We build and fly small test satellites for research institutes, and we make our own ground equipment.
We now need one drag-free technology satellite, with a wheeled stand on which to integrate, test and move it.

1. One satellite and one stand a year; no series is planned.
2. Carry a free-floating test mass of at least 60 g. Read its place along the flight axis both electrically and by laser interferometer. Recentre it without contact against 0.1 mm/s².
3. At final weighing, bring the satellite's mass centre within 0.5 mm of the test mass. It must stay there as xenon is used.
4. Carry 4 kg of xenon for two thruster types under trial: radio-frequency ion thrusters, 60 µN each, pushing both ways along the flight axis, and Hall thrusters pushing one way.
5. Keep the instrument steady within 0.1 K.
6. Turn the satellite about three axes with 0.03 N m, and store 1 N m s about each.
7. Use a 28 V supply. The orbit keeps the sun on one side. Deliver 150 W in sunlight, and 150 W for four hours without it.
8. Survive 10 g along and 5 g across the launch axis together, then vacuum. The satellite may weigh 200 kg.
9. Fit the launcher's clamp band: a flange 652 mm across, 10.7 mm thick at the rim, with a 15° upper flank rising inward to 12 mm.
10. Nothing on board may thrust, turn or transmit before separation.
11. Roll loaded through a door 1.4 m wide and 2.6 m high, with 100 mm of clearance under whatever it parks on. Stay upright on a 10° slope.
12. Park off the wheels, with 150 mm of lift for levelling.
13. Keep the satellite's lowest face 800 mm above the floor, open for work from below.
14. Lift the satellite by four standard M10 eye bolts. Satellite and stand together may weigh 450 kg.

**Design reasoning**

**What launch and the workshop ask**

I estimate 180 kg for the satellite and 228 kg for the stand. At launch, 180 kg gives 17.7 kN along the axis and 8.8 kN across it. On the floor, the bad case is 408 kg rocking on two opposite feet, or 2 kN each.

**The test mass sets the layout**

The test mass must sit at the mass centre, so the instrument takes the middle of the body, at 1545 mm above the floor. Equipment bays lie below and above it. The body measures 670 x 652 x 1200 mm, with four decks.

One xenon tank can't share the centre. A single tank 367 mm away would move the mass centre by 4.8 x 367 / 180 = 9.8 mm as it emptied. Two 2 litre tanks therefore lie 367 mm above and below the test mass, joined at the latch valve, with 2.4 kg in each. A difference of 0.1 kg between them still moves the centre 0.2 mm, so each has a heater with a 25 °C thermostat.

Ten brass trim masses of 0.79 kg sit outside, where they can be reached at the last weighing. Leaving one off the top deck moves the centre about 0.79 x 651 / 180 = 2.9 mm in height.

**Catching 72 grams with an electric field**

The mass is a gilded titanium plate, 40 x 40 x 10 mm. Electrodes in a ceramic cage both sense and pull it across 0.07 mm gaps. Bare stops halt it after 0.05 mm, before it reaches an electrode. A gold wire 0.005 mm thick hangs about 10 mm down to the mass and brings the sensing signal; in flight it is the only contact.

From the far stop the gap is 0.12 mm. With 293 mm² at 22 V, the pull is ½ε₀AV²/d² = 44 µN. The brief needs 0.072 kg x 0.1 mm/s² = 7 µN. A roomier 0.3 mm gap, with stops at 0.28 mm, would leave 1.9 µN and fail.

The interferometer has two 85 mm arms, one to the mass and one to a fixed mirror. Equal arms let the titanium bench's even growth cancel. Three titanium flexures with 18 mm necks reduce the strain that reaches the bench from the instrument plate.

**A room within the satellite**

Heating the instrument at one spot would leave gradients. Instead it stands in a 400 mm cabin of six sandwich panels, each with 4 W of heating wire at 20 mm pitch. The cabin rests on 3 mm laminate pads. Its leads and fibres part at one panel with three sockets and two fibre adapters, so it is built and tested alone.

**Thin skins, and pins where screws would slip**

A back wall with 0.5 mm aluminium skins on a 15 mm core weighs about 3 kg before its edge bars. A solid plate of equal bending stiffness would be 9 mm thick and weigh 19 kg. Sandwich wins, but it needs metal wherever a screw goes: edge bars and turned inserts, bonded in.

M4 screws alone don't hold the walls at launch. Nine of them, at roughly 2.5 kN preload and 0.15 friction, hold 3.4 kN per side wall at the base deck. The worst such joint must carry more: shared between two pins, I estimate 5.5 kN on the worse one. So two 6 mm pins join each wall to each deck. The worst sees 5500 / 28.27 = 195 MPa in shear, still to be tested. Their holes are reamed through wall and deck together.

The base deck has a routed aluminium frame inside, which leads the walls' load into the launch ring. Twelve M6 bolts hold it there. Overturning gives 4 x 8.8 x 0.559 / (12 x 0.56) = 2.9 kN and direct pull 1.5 kN, so 4.4 kN or 219 MPa on the worst bolt.

**A solar panel that doesn't move**

Folding wings would flex and disturb the test mass. With the sun on one side, a fixed panel suffices. It measures 750 x 1296 mm and stands 19 mm off the wall on 28 titanium posts. I expect 6.4 A at 28 V, or 179 W. A panel cut to the wall's 670 x 1200 mm would give about 149 W by area and just miss the target. The battery holds 28 x 30 = 840 Wh.

**Thrust and turning**

Two ion thrusters sit on each end face. A 1 mA xenon beam at 2000 V gives 74 µN before losses. Four Hall thrusters share one end.

Each of three wheels has a steel flywheel of 0.0029 kg m². At 4000 rpm (419 rad/s) it stores 1.2 N m s. The drive uses 0.04 N m of a direct motor rated 0.1 N m, so no reducer is needed. Two 608 bearings carry the 1.2 kg rotor. A screw preloads them with 100 N, and 10 g adds 118 N.

**Rolling, then standing still**

Braked castors could park the stand, but they can't level it. Four jacks can. Each M36 x 3 screw turns in a bronze nut. At 2 kN and 0.15 friction it needs about 9 N m with the foot's friction, or 74 N from each hand on the handwheel, whose rim is 122 mm across at its middle. The thread's slope is 1.6°, well below its friction angle, so it holds without a lock.

The steel ear that carries each nut is 30 mm thick to give the nut length. Its bending stress is 2000 x 98 / 14,400 = 14 MPa.

The castors are rated 350 kg and have brakes. On an uneven floor two opposite ones can carry everything, 204 kg each, and on a 10° slope one can carry 286 kg, so castors rated 200 kg would be overloaded in both cases. Without brakes the stand would pull downhill with 408 x 9.81 x sin 10° = 695 N. The castors are 170 mm high, which leaves the jacks 159 mm of lift; any extra height would come off that. Their pedals swing within 117 mm of the swivel axis, and the jacks' feet stay 129 mm from it. The brakes only hold the stand at rest, so on a slope it may roll only with a winch or tug on its tow lugs. Four splayed legs raise the ring and leave the middle open.

**One set, so no moulds or dies**

Sheet parts are laser-cut, bars are sawn and drilled in jigs, and round parts are turned. The electronics trays are milled. The launch ring and deck frame are routed from plate. The stand is welded steel, and its upper ring is faced after welding because heat will warp it. The antenna covers are nylon, sintered from powder, which suits their thin closed shapes. Castors, valves, tanks, optics, ceramics, sensors and radios are bought.

**Closing the body from back to front**

The harness climbs at the back and the gas pipes at the front. Leads and pipes on the end panels, except the antenna leads, part at brackets by the front edge. The order is base deck, back wall, other decks, end panels, then their joints through the open front. The front wall and solar panel follow. Service reverses this. Fibres keep a 30 mm bend radius.

**Check against the brief**

1. Quantity: met; nothing needs a mould or a die.
2. Test mass: 72 g and 44 µN, met by calculation. The gold wire touches the mass, so it isn't wholly free, and "free-floating" is missed; the wire's disturbance and both readouts are to be tested. Before the instrument is released, the buyer must accept the wire, or it must give way to sensing and discharging without contact. For that, it has to be worked out how an electrode passes the sensing signal to the mass across the gap, and how ultraviolet light carries off its charge.
3. Mass centre: the trim masses can move it at least 1.9 mm in any direction. Whether that covers the offset as built is to be weighed; the 0.5 mm and equal emptying are to be tested.
4. Xenon: met, 4.8 kg. Ion thrust, 74 µN ideal, is to be tested. Thrust directions are met.
5. 0.1 K: to be tested.
6. Turning: met by calculation, 0.04 N m and 1.2 N m s.
7. Power: 179 W is to be tested. Four hours uses 600 of 840 Wh, met by calculation.
8. Launch and vacuum: to be tested. Mass is 180 kg, to be confirmed by weighing.
9. Clamp band: met, 652 mm across and 10.7 mm thick at the rim, with a 15° flank rising to 12 mm.
10. Inhibit: an arming plug and two separation switches hold off the main switch; to be tested.
11. Door: met, 1264 mm wide (1312 mm with the feet turned) and 2279 mm high. Raised feet clear 136 mm. Even with the stand's own mass centre taken at its top, the whole lies 1.2 m up; castors swung inward leave 355 mm, so it tips at about 16°. If it rocks on two opposite castors on that slope, with their wheels 1.04 m apart, the lower one can carry about 204 + 408 x sin 10° x 1.2 / 1.04 = 286 kg, within its 350 kg rating: the slope is met by calculation. The castors' strength and brakes there are to be tested.
12. Lift: met, 159 mm.
13. Working height: met, 916 mm.
14. Eye bolts: met, M10 through 25 mm bars. Even if two eyes carry all 180 kg, each has 90 kg, and DIN 580 allows 170 kg at 45°. Total mass is 408 kg, to be weighed.

Some weak spots stay open. The test mass has no launch lock, so its blows on the stops at 10 g must be worked out before release; if the stops or the gilding can't take them, a lock must be added. The mass can't float at 1 g, so its full test comes in orbit. Titanium grids may wear quickly in the ion beam: the buyer has yet to say how many hours they must run, and their wear must be worked out for that. The phenolic laminate must be checked for outgassing, and replaced if it fails. The model below still has the gold wire; a replacement for it isn't in it yet.

design.py (build123d, millimetres) builds the pieces and their assembly, and ends with product, the parts list, where each made piece names the folder of its shop programs. Its other words: bodies: what moves as one, the first standing still; joins: how the copies of a body hold; joints: a tree, each at 0 in the pose drawn; stops: copies that meet at the end of a range; cables: drawn only; order: each copy with the way it comes from, and how far; show: about six seconds of the product at work; yearly: how many are made in a year; spec: the ratings, loads, sizes and flows of such a product; drives: what moves each axis; tolerances: datums, sizes and fits that matter, by piece. Part 1 of 6:

FILE: design.py
"""A drag-free technology satellite on its wheeled integration stand."""

import math
from collections import defaultdict, namedtuple
from functools import cache

from build123d import *


# ---------------------------------------------------------------- standards
PITCH = {3: 0.5, 4: 0.7, 5: 0.8, 6: 1, 8: 1.25, 10: 1.5, 12: 1.75}  # ISO 261 coarse
CLEAR = {3: 3.4, 4: 4.5, 5: 5.5, 6: 6.6, 8: 9, 10: 11, 12: 13.5}  # ISO 273 medium
CAP_HEAD = {3: (5.5, 2.5), 4: (7, 3), 5: (8.5, 4), 6: (10, 5), 8: (13, 6)}  # ISO 4762: head, key
HEX_HEAD = {8: (13, 5.3), 10: (16, 6.4), 12: (18, 7.5)}  # ISO 4017: flats, height
NUT = {3: (5.5, 2.4), 4: (7, 3.2)}  # ISO 4032: flats, height
SOCKET_THREAD, SOCKET_PITCH, SOCKET_TAIL, SOCKET_FACE = 16, 1.5, 15, 4  # IEC 61076-2 circular connector, M16 x 1.5 in the panel
PLUG_THREAD, PLUG_DEPTH, PLUG_LENGTH = 12, 8, 32  # its plug, M12 x 1
TRAY_SOCKET_THREAD, TRAY_PLUG_THREAD = 22, 18
COAX_THREAD, COAX_PITCH, COAX_PORT, COAX_PLUG = 6, 0.75, 8, 10
PORT_PITCH = {5: 0.8, 8: 1, 12: 1.5}  # gas ports; from M8 they are ISO 9974, and each stud brings its face seal
RING_CORD, RING_GLAND, RING_GROOVE = 1.5, 1.2, 2.15  # an O-ring's cord, and the depth and width of its gland
SET_SCREW = (5, 12)  # ISO 4026
TOOTHED_WASHER = (8, 4.3, 0.5)  # DIN 6798 A for M4, pressed flat
EDGE = 0.5  # lead-in chamfer
GLUE_GAP = 0.2  # round everything that is potted in a core
CORNERS = (-135, -45, 45, 135)

# ---------------------------------------------------------------- trolley
FRAME, FRAME_TOP = 1050, 262
TUBE_W, TUBE_H, TUBE_WALL, TUBE_R = 100, 50, 3, 6
INNER_TUBE = 270  # the inner tubes' centre lines from the middle
VENT = 6  # lets the weld's heat out of each tube
FRAME_UNDER = FRAME_TOP - TUBE_H
OUTER_TUBE = (FRAME - TUBE_W) / 2
LONG_TUBE, CROSS_TUBE, STUB_TUBE = FRAME - 2 * TUBE_W, 2 * INNER_TUBE - TUBE_W, OUTER_TUBE - INNER_TUBE - TUBE_W
TOW_Y, TOW_LENGTH, TOW_H, TOW_T, TOW_HOLE, TOW_HOLE_AT = (470, 410), 95, 44, 10, 18, 62
JACK_R = 560 * math.sqrt(2)
EAR_W, EAR_T, EAR_LENGTH = 96, 30, 370
EAR_UNDER = FRAME_UNDER - EAR_T
NUT_D, NUT_PRESS, NUT_FLANGE, NUT_FLANGE_T = 50, 0.06, 62, 4  # bronze nut in the ear
JACK_D, JACK_PITCH = 36, 3
JACK_TIP, JACK_SHOULDER, JACK_TOP = 18, 395, 430
JOURNAL_D, JOURNAL_LENGTH, KEEPER_Z, KEEPER_D, KEEPER_W = 24, 44, 31, 19, 6
SPIGOT_D, PIN_D, PIN_Z = 16, 6, 407
HANDWHEEL_D, HANDWHEEL_RIM, HANDWHEEL_Z, HANDWHEEL_HUB = 144, 22, 432, 36
FOOT, FOOT_T = 138, 12
BOSS_D, BOSS_FLANGE, BOSS_HUB, BOSS_H, BOSS_CIRCLE = 80, 8, 48, 30, 33
JACK_UP, JACK_DOWN = EAR_UNDER - NUT_FLANGE_T - FOOT_T - BOSS_H, HANDWHEEL_Z - HANDWHEEL_RIM / 2 - FRAME_TOP
CASTOR_R = 400 * math.sqrt(2)
CASTOR_D, CASTOR_W, CASTOR_H, CASTOR_TRAIL, CASTOR_HUB, CASTOR_AXLE = 125, 50, 170, 45, 60, 12
CASTOR_PLATE, CASTOR_HOLES, CASTOR_T, CASTOR_RACE, CASTOR_RACE_H = (140, 110), (105, 80), 5, 64, 11
CASTOR_PEDAL = [(5, -43), (112, -69), (112, -64), (5, -38)]  # side view of the brake pedal; it swings within 117 of the swivel axis, and the jacks' feet stay 129 from it
CASTOR_HEADINGS = (140, 90, 180, 180)  # where each fork points
CASTOR_PAD, CASTOR_PAD_T = 150, EAR_UNDER - CASTOR_H
SEAT, SEAT_T, SEAT_HOLES, LEG_FOOT_T = 170, 12, 128, 10
LEG, LEG_SPLAY, LEG_R, LEG_TOP = 70, 10, 402, 766
LEG_Z = FRAME_TOP + SEAT_T + LEG_FOOT_T
LEG_LENGTH = (LEG_TOP - LEG_Z) / math.cos(math.radians(LEG_SPLAY))
PAD_R = LEG_R - (LEG_TOP - LEG_Z) * math.tan(math.radians(LEG_SPLAY))
PAD_RADIAL, PAD_WIDE, PAD_T, SHIM_T = 106, 156, 12, 3
PAD_BOLTS = [(28, -56), (28, 56)]
RING_Z = LEG_TOP + PAD_T + SHIM_T
RING_BASE_R, RING_TOP_R, RING_BORE_R, RING_T = 368, 330, 270, 20
SHELL_R, SHELL_T, SHELL_H = 300, 6, 95
RIB_T, RIB_SETBACK = 8, 3
RIB_ANGLES = [15 + 30 * k for k in range(12)]
HOIST_FLAT, HOIST_W, HOIST_H, HOIST_T, HOIST_HOLE, HOIST_BOLTS = 365, 90, 62, 10, 20, 56
PILOT_H, PILOT_PLAY, PILOT_LEAD = 5, 0.2, 1  # the spigot that centres the launch ring
CLAMP_HOLES, CLAMP_R = 6, 281  # they hold each flange of the ring while it is milled
MARKER, MARKER_ANGLE, MARKER_SLANT = (40, 42, 0.3), -80, 24  # a flag of yellow tape hangs from the top flange

# ---------------------------------------------------------------- launch ring and body
LAUNCH_Z = RING_Z + 2 * RING_T + SHELL_H
LAUNCH_H, LAUNCH_FLANGE_R, LAUNCH_R, LAUNCH_WALL, LAUNCH_BORE_R, LAUNCH_FLANGE_T = 70, 326, 300, 5, 268, 12
LAUNCH_RIB_R, LAUNCH_FILLET = 316, 10.5  # upright ribs with a cutter's radius at their roots
LAUNCH_RIB_EDGE = 1  # the ribs' upright edges are rounded for the hand
LAUNCH_BOLT_R, LAUNCH_BOLTS, DECK_BOLT_R = 314, 24, 280  # the foot's screws hold it on the stand only
BAND_LIP_R, BAND_ANGLE = 321, 15  # the lip for the launcher's clamp band
SWITCH_ANGLES, SWITCH_H, SWITCH_LEAD_Z, SWITCH_LEAD_D, SWITCH_HOLE_R, SWITCH_HOLE = (0, 180), 26, 48, 8, 235, 12  # separation switches
BODY_Z = LAUNCH_Z + LAUNCH_H
BODY_H, BODY_X, SIDE_W = 1200, 670, 620
BODY_MID = BODY_Z + BODY_H / 2
SKIN, WALL_CORE, DECK_CORE = 0.5, 15, 25
WALL, DECK = WALL_CORE + 2 * SKIN, DECK_CORE + 2 * SKIN
DECK_W = BODY_X - 2 * WALL
DECK_Z = {"Base": BODY_Z + DECK / 2, "Lower": 1308, "Upper": 1837, "Top": BODY_Z + BODY_H - DECK / 2}
DECK_BAR, EDGE_BAR, STRIP = 20, 25, 15  # widths of the bars bonded into the panels
DECK_RING, DECK_POCKET_R = (268, 292), 7  # the ring of the base deck's frame, which stands on the launch ring
EYE_THREAD, EYE_Y = 10, 270  # four sockets in the top deck for eye bolts DIN 580 M10, which lift the satellite
SIDE_STRIP, WALL_STRIP = 470, 602
STRIP_END_GAP = 1  # between each sawn end of a strip and the core, filled with foaming splice adhesive
SIDE_ROW, SIDE_CORNER = [75 * k for k in range(-3, 4)], 292  # screws of an x panel along each deck
WALL_PITCH, COLUMN_PITCH = 97, 100
TOP_POSTS = [WALL_PITCH * k for k in range(-3, 4)]  # posts of the solar panel along the top deck
WALL_ROW = [x + WALL_PITCH / 2 for x in TOP_POSTS[:-1]]  # a y wall's own screws lie between them, along each deck
COLUMN_X, COLUMN_Z = (BODY_X - WALL) / 2, [1035 + COLUMN_PITCH * k for k in range(11)]  # posts up each corner; the wall's screws lie half a pitch higher
SEAM_VENT = (60, 4)  # length and depth of the gaps along an x panel's edges, through which the body's air leaves at launch
BAR_TAP = 10.5
# Two pins join each wall to each deck. At 10 g along and 5 g across the worst one carries 5.5 kN without any friction: 195 MPa in shear
SHEAR_PIN, SHEAR_PIN_PULLER, SIDE_PINS, WALL_PINS = (6, 28), (4, 6), (-112.5, 112.5), (-218, 218)  # ISO 8735, with a thread to draw it out
SHEAR_PIN_SEAT = (SHEAR_PIN[0] - 0.02, SHEAR_PIN[1] - WALL + 1)  # an undersize reamer makes it tight in the deck
BASE_THREAD, BASE_STUD, BASE_D, BASE_H = 12, 15, 16, 3  # the insulator under each whip and stalk, M12 x 1
# Potted inserts: outside, length, thread or None, hole in the skins
INSERTS = {
    "Deck insert": (12, DECK_CORE, 4, CLEAR[4]),
    "Wall insert": (12, WALL_CORE, 4, CLEAR[4]),
    "Antenna insert": (25, WALL_CORE, BASE_THREAD, BASE_THREAD + 1),
    "Socket insert": (25, WALL_CORE, SOCKET_THREAD, SOCKET_THREAD + 1),
    "Top insert": (25, DECK_CORE, SOCKET_THREAD, SOCKET_THREAD + 1),
    "Deck spool": (30, DECK_CORE, None, CLEAR[6]),
}
INSERT_TAP, POTTING_GROOVE = 14, 3
COAX_HOLE = 4.5  # under each antenna feed
HARNESS_HOLE, PIPE_HOLE, FIBRE_HOLE = (0, 250, 36), (0, -250, 30), (-110, 264, 24)  # x, y and size of the ways through the decks
CORE_GRAMS = 7e-5  # a cubic millimetre of honeycomb with its adhesive

# ---------------------------------------------------------------- solar panel
PANEL_X, PANEL_Z, PANEL_NOTCH = (-358, 392), (983, 2279), (-309, 1114)
POST_D, POST_H, POST_SPIGOT, POST_SLEEVE, POST_WASHER = 14, 19, 6.5, 10.5, (14, 1)  # the panel floats on silicone sleeves
ARRAY_FILM, FLOAT = 0.1, 0.1  # the insulation under the cells, and the panel's play under the washers
SOLAR_T = WALL + ARRAY_FILM
TAPE_VENT, TAPE_VENT_PITCH = 4, 24
ARRAY_SENSOR, ARRAY_SENSOR_D, ARRAY_SENSOR_H = (374, 2259), 14, 5
CELL_T, CELL_GAP, CELL_TAB, FOIL, EDGE_TAPE = 0.4, 1.6, 3, 0.3, 0.2
LARGE_STRINGS, MIDDLE_STRINGS = 10, 15
OUTER_X, OUTER_PAD_Z = 369, 1635  # the outermost column of cells, and the pad that breaks it
BUS_LENGTH, BUS_W, BUS_Z, END_BUS_W, END_BUS_Z = 610, 20, (1761.5, 2061), 9, 1010
RISER_W, RISER_H, RISER_X = 10, 80, (-302, -8, 8, 302)
JUMPER, JUMPER_W = 36, 5
# Cell strings: cells, pitch along the string, pitch across it, length from strip to strip; the welded tabs are drawn butted
STRINGS = {"Large string": (18, 40.8, 61, BUS_Z[0] - END_BUS_Z - (BUS_W + END_BUS_W) / 2), "Middle string": (9, 30.8, 40.7, BUS_Z[1] - BUS_Z[0] - BUS_W),
           "Small string": (9, 30.8, 40.4, RISER_X[3] - RISER_X[2] - RISER_W), "Edge pair": (2, 30.8, 40.4, COLUMN_PITCH - JUMPER),
           "Top pair": (2, 30.8, 40.4, WALL_PITCH - JUMPER)}
ARRAY_HOLE, ARRAY_POLES = 8, (BUS_Z[0], END_BUS_Z)  # ways for the plus and the minus lead behind their strips

# ---------------------------------------------------------------- outside fittings
TRACKER_Y, TRACKER_X, TRACKER_H, TRACKER_CANT = 93, 220, 74, 40
OPENING_D, OPENING_OFF, NOTCH_W, NOTCH_R, NOTCH_ANGLE = 182, 177, 30, 107, 65
CHEEK_T, CHEEK_FACE, CHEEK_BACK, CHEEK_TOES, CHEEK_TOE_T, CHEEK_WINDOW = 12, 42, -38, (-50, 40), 8, 36
CAMERA, CAMERA_HOLES, CAMERA_D, CAMERA_H, CAMERA_THREAD = 70, 58, 56, 60, 48
BAFFLE_D, BAFFLE_WALL, BAFFLE_CONE, BAFFLE_THREAD_L, THROAT = 94, 3, 56, 8, 38
BAFFLE_LENGTH = {"Upper": 173, "Lower": 203}
CAP_D, CAP_H, CAP_SLOT, CAP_VENT, CAP_VENT_R = 100, 12, (64, 10, 5), 5, 22
CAP_SPIGOT, CAP_RING, CAP_GLAND = 10, 85, 1.35  # a soft O-ring 85 x 1.5, squeezed by a tenth, holds the cap with about 30 N
WHIP_Y, WHIP_SLEEVE, WHIP_LENGTH, WHIP_TIP_D, WHIP_SOCKET, STUD = 262, 140, 205, 6, 15, 12
WHIP_D = {"Upper": 16, "Lower": 12}
FEED_Y, FEED_Z, FEED, FEED_SLOT, FEED_FLOOR, FEED_HOLES = 211, (1037, 2135), (116, 32, 24), (100, 14), 6, 44
TUNER, TUNER_X = (18, 10, 10), 38  # the matching network in each feed
STALKS = [(-265, 1917), (-81, 1859), (178, 1879)]
STALK_D, KNUCKLE_D, KNUCKLE_Z, ELEMENT_D, ELEMENT_SHOULDER, ELEMENT_END = 12, 28, (40, 64), (14, 12), 102, 170
WIDE_COVER = [(102, 14, -17, 12), (114, 21, -29, 16), (160, 28, -52, 17), (204, 30, -72, 9), (222, 30, -78, 4)]
SLIM_COVER = [(64, 15, -15, 13), (88, 22, -34, 16), (140, 19, -46, 16), (185, 14, -28, 12), (214, 12, 2, 4)]
POUCH = [(10, 50, -50, 5), (35, 53, -53, 11), (62, 50, -50, 12), (84, 32, -32, 8), (94, 10, -10, 4)]
STALK_COVERS = [("Wide", WIDE_COVER), ("Wide", WIDE_COVER), ("Slim", SLIM_COVER)]
COVER_WALL, COVER_NECK, COVER_OFF, POUCH_AT, POUCH_EYES, POUCH_EYE = 1.5, 10, 180, 80, 60, (27, 5)
LINER_WALL, LINER_FITTED = 1.6, 1.1  # rings of foam tape in the covers' necks and the pouch's eyes grip with 10 to 20 N
GUARD_D, GUARD_H, GUARD_AT, GUARD_BORE, GUARD_SCREW_Z = 62, 45, 112, WHIP_D["Lower"] + 0.2, 19
RADIATORS = {"Front": (-212, 1570, 142, 246), "Rear": (184, 1578, 138, 196), "Lower": (-23, 1386, 154, 84)}
FILM, TAPE = 0.5, (60, 24, 1)
TAPES = [(-205, 1408, 0), (-37, 1322, 0), (-201, 1188, 90), (-16, 1203, 90), (-147, 1078, 90), (136, 1270, 90), (-26, 1034, 0), (-124, 2104, 0),
         (-35, 2145, 0), (118, 2146, 0), (-18, 2002, 90), (-227, 1723, 0), (2, 1655, 0), (100, 1715, 90), (274, 1557, 90), (-104, 1457, 0), (65, 1452, 0), (217, 1452, 0)]
CUBES, CUBE = [(231, 1703), (143, 1437), (232, 1802)], 25
EARTH_POINTS = [(-245, 1968), (230, 1972), (-46, 1670), (-243, 1166), (195, 1145), (201, 2016)]
SUN_SENSOR = (218, 1342)
SEAM_TAPE = (320, 4, FILM)
TEST_LEAD_Y, CLIP_Z, CLIP = -128, (1680, 1634, 1255, 1120), (12, 14, 6)
FEED_SOCKET = 18

# ---------------------------------------------------------------- propulsion
THRUST_Z = 1545  # the height of the mass centre
CLUSTER, CLUSTER_T, CLUSTER_HOLES, CLUSTER_BAR, CLUSTER_BAR_H = (224, 136), 6, (204, 112), (140, 30), 16
ION_Y, POD_Z, POD_D, POD_H, EMITTER_D, EMITTER_H, EMITTER_OFF = 47, 53, 28, 36, 10, 12, 6.5
POD_THREAD, POD_STUD, POD_LEAD, POD_WAY = 10, 15, 5, 26  # the stud, and the way for the leads through it
CASE_D, CASE_FRONT, CASE_BACK, CASE_FLANGE, CASE_FLANGE_T, CASE_CIRCLE, APERTURE = 45, 21, -30, 62, 3, 27, 22
# The inside of an ion thruster
CASE_THREAD, CASE_BORE, CASE_LIP = 40, 39, 2
GRID_D, ACCEL_T, GRID_GAP, SCREEN_T, GRID_PITCH, ACCEL_HOLE, SCREEN_HOLE = 30, 1, 0.7, 0.5, 3.2, 1.3, 2.2
HOLDER_H, HOLDER_FLOOR, KEYWAY_D, KEYWAY_R, SCREEN_TAB = 9, 1, 5, 15.5, 2
ACCEL_Z = CASE_FRONT - CASE_LIP - HOLDER_FLOOR - ACCEL_T
SCREEN_Z = ACCEL_Z - GRID_GAP - SCREEN_T
CHAMBER_D, CHAMBER_WALL, CHAMBER_BACK, CHAMBER_NOSE, CHAMBER_FLANGE_T = 24, 2, -10, 3, 2
SPACER_BORE, SPACER_GAP, SPACER_H = 27, 8, CHAMBER_NOSE + SCREEN_T + GRID_GAP  # 8.7 mm of creepage between the grids, out of the beam's sight
GRID_PIN, GRID_PIN_PLAY, SCREEN_PIN_R, CHAMBER_RIB = 2, 0.02, 10, 3.6  # each grid sits on two pins of the chamber, so that their holes are in line within 0.05
GRID_EAR = KEYWAY_D - 0.2
COIL_WIRE, COIL_PITCH, COIL_TURNS, COIL_Z = 2, 3, 6, -8.5
COIL_R = (CHAMBER_D + COIL_WIRE) / 2 + 0.05
INLET_D, INLET_FLANGE, INLET_FLANGE_T, INLET_TAIL, GAS_WAY = 8, 14, 5, -31, 2
STEM_D, STEM_H, STEM_BORE = 6, 4, 1.2
ION_CAP_T, ION_LEAD_D, ION_LEAD_R, ION_NUT_T, ION_NUT_BORE, ION_NUT_PIN = 8, 5, 10, 6, 28, 2.5
ION_KEY, ION_KEY_HOLE, ION_KEY_ANGLE = (3, 6), 4, 45  # a set screw keeps the cap and its leads from turning with the nut
VALVE_D, VALVE_LENGTH = 18, 42
# Hall thrusters, xenon tanks and flow units
HALL_AT = [(y, THRUST_Z + z) for y in (-170, 170) for z in (-125, 125)]
POT_D, POT_BORE, POT_H, POT_FLANGE, POT_FLOOR, POT_CIRCLE = 44, 36, 30, 64, 6, 27
POLE_SHANK, POLE_D, POLE_HEAD, MAGNET_H = 8, 10, 15, 20
POLE_HEAD_T = POT_H - POT_FLOOR - MAGNET_H - GLUE_GAP
CHANNEL_WALL, CHANNEL_FLOOR, HALL_GAS_R, HALL_WINDOW = 2.5, 3, 12.8, 40
ANODE_T, ANODE_FOOT_T, PLENUM_D, PLENUM_H, ANODE_SLIT = 10, 6, 22.4, 2.5, 0.2
ANODE_Z = POT_FLOOR + CHANNEL_FLOOR
ANODE_STEM, ANODE_STEM_LENGTH, ANODE_THREAD, ANODE_TUBE_WALL = 3, 27, 11, 0.8  # a tube for the gas and a stud for the lead, both brazed in and drawn down by nuts
ANODE_STEM_Z = ANODE_Z + ANODE_FOOT_T - ANODE_STEM_LENGTH
BUSH_D, BUSH_FLANGE, BUSH_FLANGE_T = 5, 8, 2
CONICAL_WASHER = (6, 3.2, 0.35)  # a light disc spring, pressed by a fifth of a turn of its nut; it takes up the soft stems' growth when hot, and is drawn as a ring of its fitted height
ISOLATOR_D, ISOLATOR, ISOLATOR_PORT = 8, 25, 5  # the ceramic break between the tube and the earthed gas line
TANK_D, TANK_BARREL, TANK_DOME, TANK_BOSS, TANK_SPAN, TANK_END, TANK_HEATER = 110, 160, 44, 24, 127, 152, 100
TANK_OFF = 367  # one tank lies so far above the test mass and one below; they empty together, so that the mass centre stays
TANK_H = {"Upper": THRUST_Z + TANK_OFF - DECK_Z["Upper"] - DECK / 2, "Lower": DECK_Z["Lower"] - DECK / 2 - THRUST_Z + TANK_OFF}
TANK_BRACKET_T, TANK_FOOT, TANK_FOOT_T, TANK_HOLES = 12, 112, 8, 92
MANIFOLD, MANIFOLD_HOLES, VALVE_X, RELIEF_X, GALLERY = (160, 50, 30), (90, 38), (-60, -30, 0, 30), 60, 12
SPOT_FACE, SPOT_DEPTH = {8: 22, GALLERY: 26}, 0.5  # the faces on which the studs seal
FLOW_VALVE_D, FLOW_VALVE_H, REGULATOR_D, REGULATOR_LENGTH = 20, 50, 24, 56
RELIEF_H, FILL_VALVE, LATCH_STUBS, PIPE_STUB = 36, (22, 30), (-24, -8, 8, 24), 8
# Each pair of thrusters is piped and wired to a bracket at its panel's front edge, where it is joined to the body
BREAK_Y, BREAK_LENGTH, BREAK_LEG, BREAK_T, BREAK_H, BREAK_FEET = -230, 110, 50, 5, 30, [(28, -28), (28, 28)]
BREAK_UNIONS, BREAK_THRUSTERS, BREAK_SIGNALS, UNION = (-42, 42), -14, 16, (8, 15, 14, 22)
SIGNAL_BRACKETS, LEAD_BRACKET, LEAD_BRACKET_Z = 3, 76, (1120, 1940)  # the last one carries no signals; two short ones serve the bays under and over the middle one

# ---------------------------------------------------------------- electronics boxes
TRAY, TRAY_H, TRAY_WALL, TRAY_FLOOR, TRAY_LEDGE, TRAY_R, LID_T = (200, 150), 40, 5, 4, 10, 8, 3
TIE_HOLES, TIE_CORNER, LEDGE_CORNER, TRAY_SOCKET_Z = (186, 136), 16, 54, 24
TRAY_VENT, THRUSTER_SOCKET_Y = 3, -38
TRAY_LIP, LIP_R, LIP_PLAY, LID_PLAY = 2, 5.5, 0.1, 0.3  # the lip round each tray takes the floor of the next one, or the lid
BOX_SCREWS, BOX_SINK_D, BOX_SINK, BOX_CORNER = [(80, 67), (-80, -67)], 8, 8, 30  # two screws, sunk in the lowest floor, close a box
BOARD, BOARD_T, BOARD_HOLES, BOARD_HOLE = (160, 100), 1.6, (150, 90), 3.2  # Eurocard
BOARD_HEADER, BOARD_OUTLET, BOARD_MODULE = (70, 0), (60, -36), (-40, -32)  # the connectors behind the tray socket and the thruster socket, and the nearest high-voltage module
# Bought units: length, width, height; each has a foot with four M4 holes, and a socket at its +x end
UNITS = {"Battery": (240, 150, 130), "Laser": (150, 100, 45), "Gyro": (120, 110, 80), "Transponder": (200, 140, 55),
         "Navigation receiver": (160, 110, 40), "UHF radio": (120, 90, 30), "Hybrid": (80, 50, 16), "Latch valve": (70, 56, 40),
         "Modulator": (70, 50, 24), "Junction block": (130, 50, 24)}
COAX_PORTS, COAX_PORT_PITCH = {"Transponder": 1, "Navigation receiver": 1, "UHF radio": 2, "Hybrid": 5}, 14
FIBRE_BOOT, LASER_FIBRE_Y, COUPLER, COUPLER_AT, COUPLER_PITCH = (5, 8), 25, (14, 60, 8), (-200, 200), 6
UNIT_FOOT, UNIT_EDGE = 5, 7
ROD_LENGTH, ROD_D, ROD_H, ROD_HOLES = 400, 28, 19, (300, 44)
TRIM, TRIM_HOLES = (78, 60, 20), 40
# The trim masses lie all round the test mass, outside, where they are reached at the last weighing. At full length they put the mass centre on it;
# shortening or leaving off those on one side moves it 2 mm or more in any direction
TRIM_AT = {"Top deck": [(-230, -250), (230, -250), (-240, 260), (150, 260)], "Back wall": [(-250, 2070), (-160, 2070), (250, 2070)], "Base deck": [(-150, -50), (150, -50), (150, 80)]}

# ---------------------------------------------------------------- reaction wheels
WHEEL_D, WHEEL_FLANGE, WHEEL_BORE, WHEEL_WALL, WHEEL_CIRCLE, WHEEL_SPIGOT = 160, 7, 128, 3, 73.5, 3
WHEEL_SEAT_D, WHEEL_SEAT_Z, TOWER_D, TOWER_H, DRIVER_PAD_T = 70, 12, 48, 34, 1
DRIVER_Z = WHEEL_SEAT_Z + DRIVER_PAD_T
BEARING_BORE, BEARING_D, BEARING_W, BEARING_Z = 8, 22, 7, (7, 55)  # bearing 608, stainless, with PFPE vacuum grease
BEARING_LANDS, BALL_CIRCLE, BALL_D = (12.5, 13), 15, 4
BEARING_PLAY = 0.03  # the lower outer ring slips into its seat and is bonded, so that nothing is pressed through the balls
# A screw in the cover preloads both bearings with 100 N and no play: the rotor of 1.2 kg stays seated to 20 g, and a bearing then carries under 300 N
PRELOAD_THREAD, PRELOAD_H, PRELOAD_NOSE, PRELOAD_RECESS, PRELOAD_PINS = 24, 6, 2.5, (19, 1.5), (8, 2.5, 3)  # M24 x 1; the holes for a pin spanner: radius, size, depth
PRELOAD_Z = BEARING_Z[1] + BEARING_W
COVER_THREAD_Z, COVER_H = PRELOAD_Z + PRELOAD_NOSE - 1, PRELOAD_Z + PRELOAD_NOSE + PRELOAD_H
STATOR_D, STATOR_BORE, STATOR_H, STATOR_Z, WINDING_H, WINDING_D, ROTOR_D, ROTOR_BORE = 40, 25.5, 8, 22, 3.6, 37, 24.7, 17
JOURNAL_FIT = 0.006  # journals m5
SHAFT_SHOULDER, SHAFT_COLLAR, HUB_BORE, HUB_D, HUB_T, HUB_CIRCLE = 11, 19, 12, 30, 5, 11.5
FLYWHEEL_D, FLYWHEEL_BORE, RIM_Z, WEB_Z, WEB_T = 122, 100, 23, 44, 5
COVER_FLANGE, COVER_TOP, COVER_BOSS, WHEEL_LEAD_D, WHEEL_LEAD_Z = 4, 4, 36, 6, 17.5
DRIVER_D, DRIVER_BORE, DRIVER_CIRCLE = 96, 50, 30
WHEEL_TORQUE, WHEEL_RPM = 0.04, 4000

# ---------------------------------------------------------------- instrument cabin
CABIN, CABIN_CORE, CABIN_BAND, CABIN_SCREWS, BLANKET_T = 400, 10, 18, 110, 3
CABIN_T = CABIN_CORE + 2 * SKIN
CABIN_SHORT = CABIN - 2 * CABIN_T  # each panel laps two of its neighbours and lies between the other two
CABIN_PAD, CABIN_PAD_T, CABIN_FEET, CABIN_SPOOL = 15, 3, 300, 14
CABIN_Z = DECK_Z["Lower"] + DECK / 2 + CABIN_PAD_T
HEATER_PITCH, HEATER_RUNS, HEATER_LENGTH, HEATER_W = 20, 17, 330, 0.5
# All leads and fibres part at the cabin's back panel, between the runs of its heater: the row's place up the panel, and each port's across it
PORT_ROW, PORT_SOCKETS, PORT_FIBRES, PORT_BAR, PORT_BAR_AT = -80, (50, -30, -90), (90, 130), (252, 25), 20
FIBRE_THREAD, FIBRE_PITCH, ADAPTER_ENDS, ADAPTER_FLANGE, FIBRE_PLUG = 8, 0.75, (-19, 10), (12, 3), (10, 6, 20)  # FC, IEC 61754-13
PLATE, PLATE_T, CUT_OUT, CUT_OUT_AT = (340, 336), 12, (16, 8, 4), (85, 95)
PLATE_TOP = CABIN_Z + CABIN_T + CABIN_PAD_T + PLATE_T
PLATE_SCREWS = [(110, -150), (-110, 150)]  # they hold the plate on the cabin's floor until the cabin is bolted down
FLEXURES, FLEXURE_D, FLEXURE_END, FLEXURE_STUD = [(-150, 0), (150, -100), (150, 100)], 30, 25, (10, 13)
FLEXURE_NECK, FLEXURE_NECK_H, FLEXURE_NECK_R = 18, 12, 2.5
BENCH, BENCH_T, BEAM_H, BENCH_HOLE = (340, 240), 19.6, 25, 56  # the hole leaves 20 for the fingers round the head's plug
BENCH_TOP = THRUST_Z - BEAM_H
FLEXURE_H = BENCH_TOP - BENCH_T - PLATE_TOP
MASS, MASS_T, MASS_TRAVEL, ELECTRODE_GAP = 40, 10, 0.05, 0.07  # it meets bare stops 0.02 before any electrode
LAND_H, LAND_W, LAND_GAP, STOP_W, STOP_AT, BEAM_HOLE = 0.5, 34, 2, 1.5, 19, 4
CAGE, CAGE_T, CAGE_HOLES, CLAMP_T = 70, 10, 56, 4
HEAD_D, HEAD_FLANGE, HEAD_BASE, HEAD_CIRCLE = 150, 4, 10, 68.5
HEAD_DOWEL, HEAD_DOWEL_Y, CAGE_DOWEL, CAGE_DOWEL_Y, DOWEL_SEAT = (4, 10), 45, (3, 30), 30, 5  # ISO 2338, not magnetic
DOWEL_PLAY, DOWEL_SLOT = 0.04, 0.6  # the sensor base and each ceramic plate have a hole for one dowel, and for the other a slot that is so much longer
CLAMP_BRIDGE, ANCHOR_D, ANCHOR_FLANGE, ANCHOR_PIN = 12, 4, (7, 1.5), (1.2, 4)  # the insulated pin from which the gold wire hangs
CAN_D, CAN_BORE, CAN_FLANGE, CAN_H, CAN_TOP, WINDOW, WINDOW_T = 122, 114, 5, 70, 12, 10, 4
SEAL_BORE, SEAL_Z = 111, 7  # O-ring 111 x 1.5
FEEDTHROUGH_X, FEEDTHROUGH_FLATS, BAND_Z, BAND_H = -45, 22, 38, 22
OPTIC_H = 35
# The heterodyne interferometer: x, y and turn of each part on the bench; the arms to the test mass and to the mirror are both 85 long
OPTICS = {"Splitter cube": [(105, 0, 0), (133, 0, 0)], "Quarter-wave plate": [(84, 0, 0), (105, 25, 90)], "Wave plate": [(105, -30, 90), (133, -30, 90), (133, 25, 90), (149, 0, 0)],
          "Reference mirror": [(105, 88.5, 90)], "Collimator": [(105, -62, -90), (133, -62, -90)], "Photodetector": [(133, 50, 90), (161, 0, 0)]}

# ---------------------------------------------------------------- cable ways
# Flanged grommets, bonded in: the hole, its length, and the grommet's wall
PANEL_GROMMETS = {"Harness grommet": (HARNESS_HOLE[2], DECK, 2), "Pipe grommet": (PIPE_HOLE[2], DECK, 2), "Switch grommet": (SWITCH_HOLE, DECK, 2), "Cabin grommet": (FIBRE_HOLE[2], DECK, 2),
                  "Array grommet": (ARRAY_HOLE, WALL, 1), "Coax grommet": (COAX_HOLE, WALL, 0.8), "Pod grommet": (2 * POD_LEAD, WALL, 1), "Hall grommet": (HALL_WINDOW, WALL, 1)}
GROMMETS = PANEL_GROMMETS | {"Ring grommet": (SWITCH_LEAD_D, LAUNCH_WALL + 1, 1), "Wheel grommet": (WHEEL_LEAD_D, WHEEL_WALL + 1, 1),
                             "Top grommet": (SOCKET_THREAD - SOCKET_PITCH, 8, 2)}
GROMMET_FLANGE, GROMMET_FLANGE_T = 2, 1

UP, DOWN = (0, 0, 1), (0, 0, -1)
ON = (Align.CENTER, Align.CENTER, Align.MIN)
UNDER = (Align.CENTER, Align.CENTER, Align.MAX)


# ================================================================ patterns, holes and sections
def grid(across, along):
    return [(i * across / 2, j * along / 2) for i in (-1, 1) for j in (-1, 1)]


def polar(radius, angle):
    return radius * math.cos(math.radians(angle)), radius * math.sin(math.radians(angle))


def circle(radius, count, first=0):
    return [polar(radius, first + 360 * k / count) for k in range(count)]


Bore = namedtuple("Bore", "at along d depth thread pitch tap_depth reamed", defaults=[False])


def plain(at, d, depth, along=DOWN):
    return Bore(at, along, d, depth, None, None, None)


def reamed(at, d, depth, along=DOWN):
    return plain(at, d, depth, along)._replace(reamed=True)


def tapped(at, thread, depth, along=DOWN, pitch=None, through=False):
    """A tapped hole; a blind one is drilled two pitches deeper than its thread."""
    pitch = pitch or PITCH[thread]
    return Bore(at, along, round(thread - pitch, 2), depth + (0 if through else 2 * pitch), thread, pitch, depth)


def drill(holes):
    """Cuts the holes from the part that is being built."""
    for hole in holes:
        with Locations(Plane(hole.at, z_dir=hole.along)):
            Cylinder(hole.d / 2, hole.depth, align=ON, mode=Mode.SUBTRACT)
            if hole.thread:
                Cylinder(hole.thread / 2, hole.tap_depth, align=ON, mode=Mode.SUBTRACT)


def thread(male, d, start, end, pitch=None):
    """A thread on the z axis between two heights, or between two points."""
    start, end = ((0, 0, p) if isinstance(p, (int, float)) else p for p in (start, end))
    return {"male": male, "d": d, "pitch": pitch or PITCH[d], "from": list(start), "to": list(end)}


def threads_of(holes):
    return [thread(False, h.thread, h.at, tuple(Vector(h.at) + Vector(h.along) * h.tap_depth), h.pitch) for h in holes if h.thread]


def half_section(*corners):
    """The half section of a round piece; a corner is (radius, z) or (radius, z, chamfer)."""
    points = []
    for k, (r, z, *edge) in enumerate(corners):
        here = Vector(r, z)
        beside = [Vector(*corners[j % len(corners)][:2]) for j in (k - 1, k + 1)]
        points += [here + (other - here).normalized() * edge[0] for other in beside] if edge else [here]
    with BuildSketch(Plane.XZ) as section:
        Polygon(*points, align=None)
    return section.sketch


def stud(d, length, z=0, pitch=None):
    """Corners of a threaded stud under a shoulder at z, from its tip to the end of its relief."""
    pitch = pitch or PITCH[d]
    root = d / 2 - 0.8 * pitch
    return [(d / 2, z - length, 0.7 * pitch), (d / 2, z - 2 * pitch), (root, z - 2 * pitch), (root, z)]


def tap_hole(d, mouth, depth):
    """Corners of a blind tapped hole in the top of a round piece, from its mouth to the axis."""
    core, floor = (d - PITCH[d]) / 2, mouth - depth - 3 * PITCH[d]
    return [(d / 2, mouth), (d / 2, mouth - depth), (core, mouth - depth), (core, floor), (0, floor - 0.6 * core)]


def gland(spigot, bore, z, depth=RING_GLAND):
    """Corners of an O-ring's groove at height z, in a spigot that enters a bore; both are radii."""
    low, high = z - RING_GROOVE / 2, z + RING_GROOVE / 2
    return [(spigot, low), (bore - depth, low), (bore - depth, high), (spigot, high)]


def ring(outside, bore, height, z=0):
    """Adds a plain ring to the part that is being built."""
    revolve(half_section((bore / 2, z), (outside / 2, z), (outside / 2, z + height), (bore / 2, z + height)), Axis.Z)


def round_holes(holes):
    """Cuts holes (x, y, d) from the sketch that is being drawn."""
    for d in sorted({hole[2] for hole in holes}):
        with Locations(*[hole[:2] for hole in holes if hole[2] == d]):
            Circle(d / 2, mode=Mode.SUBTRACT)


def sized(points, d):
    return [(x, y, d) for x, y in points]


# ================================================================ where the equipment is bolted
Panel = namedtuple("Panel", "frame width height core")
Mount = namedtuple("Mount", "panel place holes insert")


def upright(turn, distance):
    """The inner face of an upright panel: x along it, y up, z outward."""
    return Rot(0, 0, turn) * Plane((distance, 0, BODY_MID), x_dir=(0, 1, 0), z_dir=(1, 0, 0)).location


PANELS = {f"{name} deck": Panel(Pos(0, 0, z - DECK / 2), DECK_W, SIDE_W, DECK_CORE) for name, z in DECK_Z.items()} | {
    "Tracker side": Panel(upright(0, DECK_W / 2), SIDE_W, BODY_H, WALL_CORE),
    "Hall side": Panel(upright(180, DECK_W / 2), SIDE_W, BODY_H, WALL_CORE),
    "Back wall": Panel(upright(90, SIDE_W / 2), BODY_X, BODY_H, WALL_CORE),
    "Front wall": Panel(upright(-90, SIDE_W / 2), BODY_X, BODY_H, WALL_CORE),
}
SIDES = ("Tracker side", "Hall side")
SOLAR_FRAME = upright(-90, SIDE_W / 2 + WALL + POST_H)


def face(panel, u, v, turn=0, outer=True):
    """A place on a panel's top or outer face, or on the other one; v is y on a deck and the height on a wall."""
    frame, _, _, core = PANELS[panel]
    v -= 0 if "deck" in panel else BODY_MID
    return frame * (Pos(u, v, core + 2 * SKIN) if outer else Pos(u, v, 0) * Rot(0, 180, 0)) * Rot(0, 0, turn)


def mount(panel, u, v, holes, turn=0, outer=True, insert=None):
    return Mount(panel, face(panel, u, v, turn, outer), holes, insert or ("Deck insert" if "deck" in panel else "Wall insert"))


def unit_holes(name):
    return grid(*(size - 2 * UNIT_EDGE for size in UNITS[name][:2]))


CENTRE = [(0, 0)]
BOX_HOLES, WHEEL_HOLES = grid(*TIE_HOLES), circle(WHEEL_CIRCLE, 4, 45)
TANK_FEET = grid(2 * TANK_SPAN + TANK_BRACKET_T, TANK_HOLES)
CHEEK_FEET = [(x, y * CAMERA_HOLES / 2) for x in CHEEK_TOES for y in (-1, 1)]
FEED_FEET, TRIM_FEET, POT_FEET = circle(FEED_HOLES / 2, 2), circle(TRIM_HOLES / 2, 2), circle(POT_CIRCLE, 3, 30)
SUN_FEET = circle(18, 2)
DECK_BOLTS, EYES = circle(DECK_BOLT_R, 12, 15), grid(DECK_W - DECK_BAR, 2 * EYE_Y)
MOUNTS = {
    "cabin": [mount("Lower deck", 0, 0, grid(CABIN_FEET, CABIN_FEET), outer=False, insert="Deck spool")],
    "tank": [mount("Upper deck", 0, 0, TANK_FEET, -90), mount("Lower deck", 0, 0, TANK_FEET, -90, False)],
    "Latch valve": [mount("Lower deck", 80, -258, unit_holes("Latch valve"))],
    "fill valve": [mount("Back wall", 0, 1075, CENTRE, insert="Socket insert")],
    "break": [mount("Tracker side", BREAK_Y, THRUST_Z, BREAK_FEET, 0, False),
              *(mount("Hall side", -BREAK_Y, z, BREAK_FEET, 180, False) for z in (THRUST_Z, HALL_AT[0][1], HALL_AT[1][1]))],
    "lead": [mount("Hall side", -BREAK_Y, z, BREAK_FEET, 180, False) for z in LEAD_BRACKET_Z],
    "Battery": [mount("Base deck", 140, 20, unit_holes("Battery"), 90)],
    "power unit": [mount("Base deck", -100, 100, BOX_HOLES, 90)],
    "flow unit": [mount("Lower deck", x, -135, grid(*MANIFOLD_HOLES), -90) for x in (255, -255)],
    "Laser": [mount("Lower deck", x, 0, unit_holes("Laser"), 90, False) for x in (-130, -240)],
    "tracker": [mount("Upper deck", TRACKER_X, TRACKER_Y, CHEEK_FEET), mount("Lower deck", TRACKER_X, TRACKER_Y, CHEEK_FEET, 180, False)],
    "computer": [mount("Upper deck", -150, 70, BOX_HOLES, 90)],
    "phasemeter": [mount("Upper deck", 150, -160, BOX_HOLES, 90)],
    "Gyro": [mount("Top deck", 105, 175, unit_holes("Gyro"), 180, False)],
    "wheel": [mount("Hall side", 110, 2040, WHEEL_HOLES, -90, False), mount("Back wall", -170, 2050, WHEEL_HOLES, 0, False), mount("Upper deck", -145, -170, WHEEL_HOLES, 180)],
    "Transponder": [mount("Top deck", x, -80, unit_holes("Transponder"), 90, False) for x in (-90, 90)],
    "Navigation receiver": [mount("Top deck", -100, 190, unit_holes("Navigation receiver"), 180, False)],
    "UHF radio": [mount("Top deck", 232, -150, unit_holes("UHF radio"), 90, False)],
    "Hybrid": [mount("Base deck", 0, -200, unit_holes("Hybrid")), mount("Top deck", 0, -215, unit_holes("Hybrid"), 180, False)],
    "top socket": [mount("Top deck", x, -270, CENTRE, insert="Top insert") for x in (-100, 100)],
    "trim": [mount(panel, u, v, TRIM_FEET, outer=panel != "Base deck") for panel, spots in TRIM_AT.items() for u, v in spots],
    "ion control": [mount("Back wall", -150, 1640, BOX_HOLES, -90, False)],
    "Hall control": [mount("Back wall", 150, 1640, BOX_HOLES, -90, False)],
    "Junction block": [mount("Back wall", 0, z, unit_holes("Junction block"), 0, False) for z in (1170, 1420, 1960)],
    "rod": [mount("Back wall", 0, 1245, grid(*ROD_HOLES), 0, False), mount("Hall side", 0, 1200, grid(*ROD_HOLES), 180, False), mount("Hall side", -245, 1590, grid(*ROD_HOLES), -90, False)],
    "socket": [mount("Back wall", u, 1075, CENTRE, insert="Socket insert") for u in (-240, 240)],
    "cluster": [mount(side, 0, THRUST_Z, grid(*CLUSTER_HOLES)) for side in SIDES],
    "Hall": [mount("Hall side", y, z, POT_FEET) for y, z in HALL_AT],
    "feed": [mount(side, way * FEED_Y, z, FEED_FEET, way * lean + 90 * (1 - way)) for side in SIDES for way in (-1, 1) for z, lean in zip(FEED_Z, (45, -45))],
    "stalk": [mount("Tracker side", y, z, CENTRE, insert="Antenna insert") for y, z in STALKS],
    "earth": [mount("Tracker side", y, z, CENTRE) for y, z in EARTH_POINTS],
    "sun sensor": [mount("Tracker side", *SUN_SENSOR, SUN_FEET)],
}


def insert_places(panel):
    """Each potted insert of a panel, its mouth toward the equipment."""
    return [(m.insert, m.place * Pos(x, y, -SKIN)) for group in MOUNTS.values() for m in group if m.panel == panel for x, y in m.holes]


def insert_spots(panel):
    back = PANELS[panel].frame.inverse()
    return [(kind, *(round(v, 3) for v in tuple((back * place).position)[:2])) for kind, place in insert_places(panel)]


def windows(panel):
    """The ways for cables, pipes and thrusters through a panel."""
    level = THRUST_Z - BODY_MID
    cluster = [(way * ION_Y, level, CASE_D + 5) for way in (-1, 1)] + [(0, level + way * POD_Z, 2 * POD_LEAD) for way in (-1, 1)]
    feeds = [(way * FEED_Y, z - BODY_MID, COAX_HOLE) for way in (-1, 1) for z in FEED_Z]
    return {"Base deck": sized(circle(SWITCH_HOLE_R, 2), SWITCH_HOLE), "Lower deck": [HARNESS_HOLE, PIPE_HOLE, FIBRE_HOLE], "Upper deck": [HARNESS_HOLE, PIPE_HOLE],
            "Tracker side": cluster + feeds + [(SUN_SENSOR[0], SUN_SENSOR[1] - BODY_MID, COAX_HOLE)],
            "Hall side": cluster + feeds + [(y, z + up - BODY_MID, d) for y, z in HALL_AT for up, d in ((0, HALL_WINDOW), (POT_CIRCLE, COAX_HOLE))]}.get(panel, [])


DECK_V = [z - BODY_MID for z in DECK_Z.values()]
POST_V = [z - BODY_MID for z in COLUMN_Z]
COLUMN_V = [v + COLUMN_PITCH / 2 for v in POST_V]
VENT_V = POST_V + [POST_V[-1] + COLUMN_PITCH]
SIDE_SCREWS = [(u, v) for v in DECK_V for u in (-SIDE_CORNER, *SIDE_ROW, SIDE_CORNER)]
WHIPS = [(way * WHIP_Y, v) for way in (-1, 1) for v in (DECK_V[0], DECK_V[-1])]
COLUMN_SCREWS = [(way * COLUMN_X, v) for way in (-1, 1) for v in COLUMN_V]
SOLAR_SCREWS = [(way * COLUMN_X, v) for way in (-1, 1) for v in POST_V][1:] + [(u, DECK_V[-1]) for u in TOP_POSTS]


def wall_row(deck):
    return [(u, DECK_Z[deck] - BODY_MID) for u in WALL_ROW]


def pin_spots(panel):
    return [(u, v) for v in DECK_V for u in (SIDE_PINS if panel in SIDES else WALL_PINS)]


def screw_holes(panel):
    if "deck" in panel:
        return {"Base deck": sized(DECK_BOLTS, CLEAR[6]), "Top deck": sized(EYES, CLEAR[EYE_THREAD])}.get(panel, [])
    pins = sized(pin_spots(panel), SHEAR_PIN[0] + 2 * GLUE_GAP)
    if panel in SIDES:
        return pins + sized(SIDE_SCREWS, CLEAR[4]) + sized(WHIPS, BASE_THREAD + 1)
    return pins + sized(COLUMN_SCREWS + [spot for deck in DECK_Z for spot in wall_row(deck)] + (SOLAR_SCREWS if panel == "Front wall" else []), CLEAR[4])


def core_size(panel):
    _, width, height, _ = PANELS[panel]
    bar = DECK_BAR if "deck" in panel else EDGE_BAR
    return width - 2 * (bar + GLUE_GAP), height - 2 * (bar + GLUE_GAP) - (0 if "deck" in panel else 1)


# ================================================================ trolley
def frame_tube_holes():
    return [plain((0, 0, -TUBE_H / 2), VENT, TUBE_WALL, UP)]


def frame_tube(length, mitred=False):
    with BuildPart() as tube:
        with BuildSketch(Plane.YZ):
            RectangleRounded(TUBE_W, TUBE_H, TUBE_R)
            RectangleRounded(TUBE_W - 2 * TUBE_WALL, TUBE_H - 2 * TUBE_WALL, TUBE_R - TUBE_WALL, mode=Mode.SUBTRACT)
        extrude(amount=length / 2, both=True)
        if mitred:
            for way in (-1, 1):
                split(bisect_by=Plane((way * OUTER_TUBE, 0, 0), z_dir=(-way, 1, 0)))
        drill(frame_tube_holes())
    return tube.part


def make_outer_tube():
    return frame_tube(FRAME, mitred=True)


def make_long_tube():
    return frame_tube(LONG_TUBE)


def make_cross_tube():
    return frame_tube(CROSS_TUBE)


def make_stub_tube():
    return frame_tube(STUB_TUBE)

def make_tow_lug():
    with BuildPart() as lug:
        with BuildSketch() as side:
            Rectangle(TOW_LENGTH, TOW_H, align=(Align.MIN, Align.CENTER))
            fillet(side.vertices().group_by(Axis.X)[-1], 6)
            round_holes([(TOW_HOLE_AT, 0, TOW_HOLE)])
        extrude(amount=TOW_T)
    return lug.part


def make_jack_ear():
    with BuildPart() as ear:
        with BuildSketch():
            Rectangle(EAR_LENGTH, EAR_W, align=(Align.MAX, Align.CENTER))
            Circle(EAR_W / 2)
        extrude(amount=EAR_T)
        Hole(NUT_D / 2)
    return ear.part


def castor_pad_holes():
    return [tapped((x, y, CASTOR_PAD_T), 10, CASTOR_PAD_T, through=True) for x, y in grid(*CASTOR_HOLES)]


def make_castor_pad():
    with BuildPart() as pad:
        with BuildSketch():
            RectangleRounded(CASTOR_PAD, CASTOR_PAD, 8)
        extrude(amount=CASTOR_PAD_T)
        drill(castor_pad_holes())
    return pad.part


def leg_seat_holes():
    return [tapped((x, y, SEAT_T), 10, SEAT_T, through=True) for x, y in grid(SEAT_HOLES, SEAT_HOLES)]


def make_leg_seat():
    with BuildPart() as seat:
        with BuildSketch():
            RectangleRounded(SEAT, SEAT, 6)
        extrude(amount=SEAT_T)
        drill(leg_seat_holes())
    return seat.part


def make_leg_foot():
    with BuildPart() as foot:
        with BuildSketch():
            RectangleRounded(SEAT, SEAT, 6)
            round_holes(sized(grid(SEAT_HOLES, SEAT_HOLES), CLEAR[10]) + [(0, 0, 2 * VENT)])
        extrude(amount=LEG_FOOT_T)
    return foot.part


def make_leg():
    level = Vector(math.sin(math.radians(LEG_SPLAY)), 0, math.cos(math.radians(LEG_SPLAY)))
    with BuildPart() as leg:
        with BuildSketch(Plane.XY.offset(-LEG)):
            RectangleRounded(LEG, LEG, TUBE_R)
            RectangleRounded(LEG - 2 * TUBE_WALL, LEG - 2 * TUBE_WALL, TUBE_R - TUBE_WALL, mode=Mode.SUBTRACT)
        extrude(amount=LEG_LENGTH + 2 * LEG)
        split(bisect_by=Plane((0, 0, 0), z_dir=level))
        split(bisect_by=Plane((0, 0, LEG_LENGTH), z_dir=-level))
    return leg.part


def leg_pad_holes():
    return [tapped((x, y, PAD_T), 12, PAD_T, through=True) for x, y in PAD_BOLTS]


def make_leg_pad():
    with BuildPart() as pad:
        with BuildSketch():
            RectangleRounded(PAD_RADIAL, PAD_WIDE, 6)
        extrude(amount=PAD_T)
        drill(leg_pad_holes())
    return pad.part


def make_leg_shim():
    """Takes up what is left between the welded leg and the ring; its thickness is chosen at fitting."""
    with BuildPart() as shim:
        with BuildSketch():
            RectangleRounded(PAD_RADIAL, PAD_WIDE, 6)
            round_holes(sized(PAD_BOLTS, CLEAR[12]))
        extrude(amount=SHIM_T)
    return shim.part


CLAMP_SPOTS = circle(CLAMP_R, CLAMP_HOLES, 30)


def ring_base_holes():
    clamps = [plain((x, y, RING_T), CLEAR[6], RING_T) for x, y in CLAMP_SPOTS]
    legs = [plain((*tuple((Rot(0, 0, a) * Pos(PAD_R + x, y)).position)[:2], RING_T), CLEAR[12], RING_T) for a in CORNERS for x, y in PAD_BOLTS]
    return clamps + legs + [tapped((way * HOIST_FLAT, y * HOIST_BOLTS / 2, RING_T / 2), 8, 14, (-way, 0, 0)) for way in (-1, 1) for y in (-1, 1)]


def make_ring_base():
    with BuildPart() as base:
        with BuildSketch():
            Circle(RING_BASE_R)
            Rectangle(2 * HOIST_FLAT, 3 * RING_BASE_R, mode=Mode.INTERSECT)
            Circle(RING_BORE_R, mode=Mode.SUBTRACT)
        extrude(amount=RING_T)
        drill(ring_base_holes())
    return base.part


LAUNCH_HOLES = circle(LAUNCH_BOLT_R, LAUNCH_BOLTS, 180 / LAUNCH_BOLTS)


def ring_top_holes():
    """Those that clamp it, and those for the launch ring."""
    clamps = [plain((x, y, RING_T + PILOT_H), CLEAR[6], RING_T + PILOT_H) for x, y in CLAMP_SPOTS]
    return clamps, [tapped((x, y, RING_T), 8, RING_T, through=True) for x, y in LAUNCH_HOLES]


def make_ring_top():
    """Its face, its spigot and its threads are cut after welding."""
    pilot = LAUNCH_R - LAUNCH_WALL - PILOT_PLAY / 2
    with BuildPart() as top:
        revolve(half_section((RING_BORE_R, 0), (RING_TOP_R, 0), (RING_TOP_R, RING_T), (pilot, RING_T), (pilot, RING_T + PILOT_H, PILOT_LEAD), (RING_BORE_R, RING_T + PILOT_H)), Axis.Z)
        for holes in ring_top_holes():
            drill(holes)
    return top.part


def make_marker_tape():
    """It follows the flange's rim."""
    width, height, thickness = MARKER
    with BuildPart() as tape:
        ring(2 * (RING_TOP_R + thickness), 2 * RING_TOP_R, height, -height)
        with BuildSketch(Plane.YZ):
            Polygon((-width / 2 - MARKER_SLANT, -height), (width / 2 - MARKER_SLANT, -height), (width / 2, 0), (-width / 2, 0), align=None)
        extrude(amount=RING_BASE_R, mode=Mode.INTERSECT)
    return tape.part


def make_ring_shell():
    with BuildPart() as shell:
        ring(2 * SHELL_R, 2 * (SHELL_R - SHELL_T), SHELL_H)
    return shell.part


def make_ring_rib():
    with BuildPart() as rib:
        with BuildSketch():
            Polygon((0, 0), (RING_BASE_R - SHELL_R - RIB_SETBACK, 0), (RING_TOP_R - SHELL_R - RIB_SETBACK, SHELL_H), (0, SHELL_H), align=None)
        extrude(amount=RIB_T)
    return rib.part


def make_hoist_lug():
    """Two of them lift the empty stand; the satellite is lifted by the eyes in its top deck."""
    with BuildPart() as lug:
        with BuildSketch():
            with Locations((0, (HOIST_H - RING_T) / 2 - 3)):
                RectangleRounded(HOIST_W, HOIST_H, 5)
            round_holes(sized(circle(HOIST_BOLTS / 2, 2), CLEAR[8]) + [(0, HOIST_H / 2 - 4, HOIST_HOLE)])
        extrude(amount=HOIST_T)
    return lug.part


def make_jack_nut():
    bore, seat = JACK_D / 2, (NUT_D + NUT_PRESS) / 2
    with BuildPart() as nut:
        revolve(half_section((bore, -NUT_FLANGE_T), (NUT_FLANGE / 2, -NUT_FLANGE_T, EDGE), (NUT_FLANGE / 2, 0), (seat, 0), (seat, EAR_T, 1), (bore, EAR_T)), Axis.Z)
    return nut.part


def jack_screw_holes():
    return [plain((0, SPIGOT_D / 2, PIN_Z - JACK_TIP), PIN_D, SPIGOT_D, (0, -1, 0))]


def make_jack_screw():
    journal, spigot, groove = (JOURNAL_D - 0.1) / 2, (SPIGOT_D - 0.04) / 2, KEEPER_Z - JACK_TIP
    shoulder, top = JACK_SHOULDER - JACK_TIP, JACK_TOP - JACK_TIP
    with BuildPart() as screw:
        revolve(half_section((0, 0), (journal, 0, 1), (journal, groove - KEEPER_W / 2), (KEEPER_D / 2, groove - KEEPER_W / 2), (KEEPER_D / 2, groove + KEEPER_W / 2),
                             (journal, groove + KEEPER_W / 2), (journal, JOURNAL_LENGTH), (JACK_D / 2, JOURNAL_LENGTH, 2), (JACK_D / 2, shoulder, 2),
                             (spigot, shoulder), (spigot, top, 1), (0, top)), Axis.Z)
        drill(jack_screw_holes())
    return screw.part


def foot_boss_holes():
    keeper = tapped((0, BOSS_HUB / 2, KEEPER_Z - FOOT_T), 5, (BOSS_HUB - JOURNAL_D) / 2 + 1, (0, -1, 0), through=True)
    return [keeper, *(plain((x, y, BOSS_FLANGE), CLEAR[5], BOSS_FLANGE) for x, y in circle(BOSS_CIRCLE, 3, 30))]


def make_foot_boss():
    floor = JACK_TIP - FOOT_T
    with BuildPart() as boss:
        revolve(half_section((0, 0), (BOSS_D / 2, 0, EDGE), (BOSS_D / 2, BOSS_FLANGE, 1.5), (BOSS_HUB / 2, BOSS_FLANGE, 3), (BOSS_HUB / 2, BOSS_H, 5),
                             (JOURNAL_D / 2, BOSS_H, EDGE), (JOURNAL_D / 2, floor), (0, floor)), Axis.Z)
        drill(foot_boss_holes())
    return boss.part


def foot_plate_holes():
    return [tapped((x, y, FOOT_T), 5, FOOT_T, through=True) for x, y in circle(BOSS_CIRCLE, 3, 30)]


def make_foot_plate():
    with BuildPart() as plate:
        with BuildSketch():
            RectangleRounded(FOOT, FOOT, 4)
        extrude(amount=FOOT_T)
        drill(foot_plate_holes())
    return plate.part


def make_handwheel():
    rim, hub = HANDWHEEL_Z - JACK_SHOULDER, JACK_TOP - JACK_SHOULDER + 2
    with BuildPart() as wheel:
        revolve(half_section((SPIGOT_D / 2, 0), (HANDWHEEL_HUB / 2, 0, 1), (HANDWHEEL_HUB / 2, hub, 2), (SPIGOT_D / 2, hub)), Axis.Z)
        with Locations((0, 0, rim)):
            Torus((HANDWHEEL_D - HANDWHEEL_RIM) / 2, HANDWHEEL_RIM / 2)
        with Locations((0, 0, rim - 6)), PolarLocations(HANDWHEEL_D / 4, 3):
            Box(HANDWHEEL_D / 3, 16, 8, rotation=(0, -12, 0))
        drill([plain((0, HANDWHEEL_HUB / 2, PIN_Z - JACK_SHOULDER), PIN_D, HANDWHEEL_HUB, (0, -1, 0))])
    return wheel.part


def make_spring_pin():
    with BuildPart() as pin:
        ring(PIN_D, PIN_D - 2.4, HANDWHEEL_HUB, -HANDWHEEL_HUB / 2)
    return pin.part


def make_castor_plate():
    floor = 2 * CASTOR_T + CASTOR_RACE_H + 0.2
    with BuildPart() as plate:
        with BuildSketch():
            RectangleRounded(*CASTOR_PLATE, 7.5)
            round_holes(sized(grid(*CASTOR_HOLES), CLEAR[10]))
        extrude(amount=-CASTOR_T)
        revolve(half_section((0, -CASTOR_T), (23, -CASTOR_T), (29, -CASTOR_T - 5), (6, -CASTOR_T - 5), (6, -floor), (9, -floor), (6, -floor - 3), (0, -floor - 3)), Axis.Z)  # upper race and king pin
    return plate.part
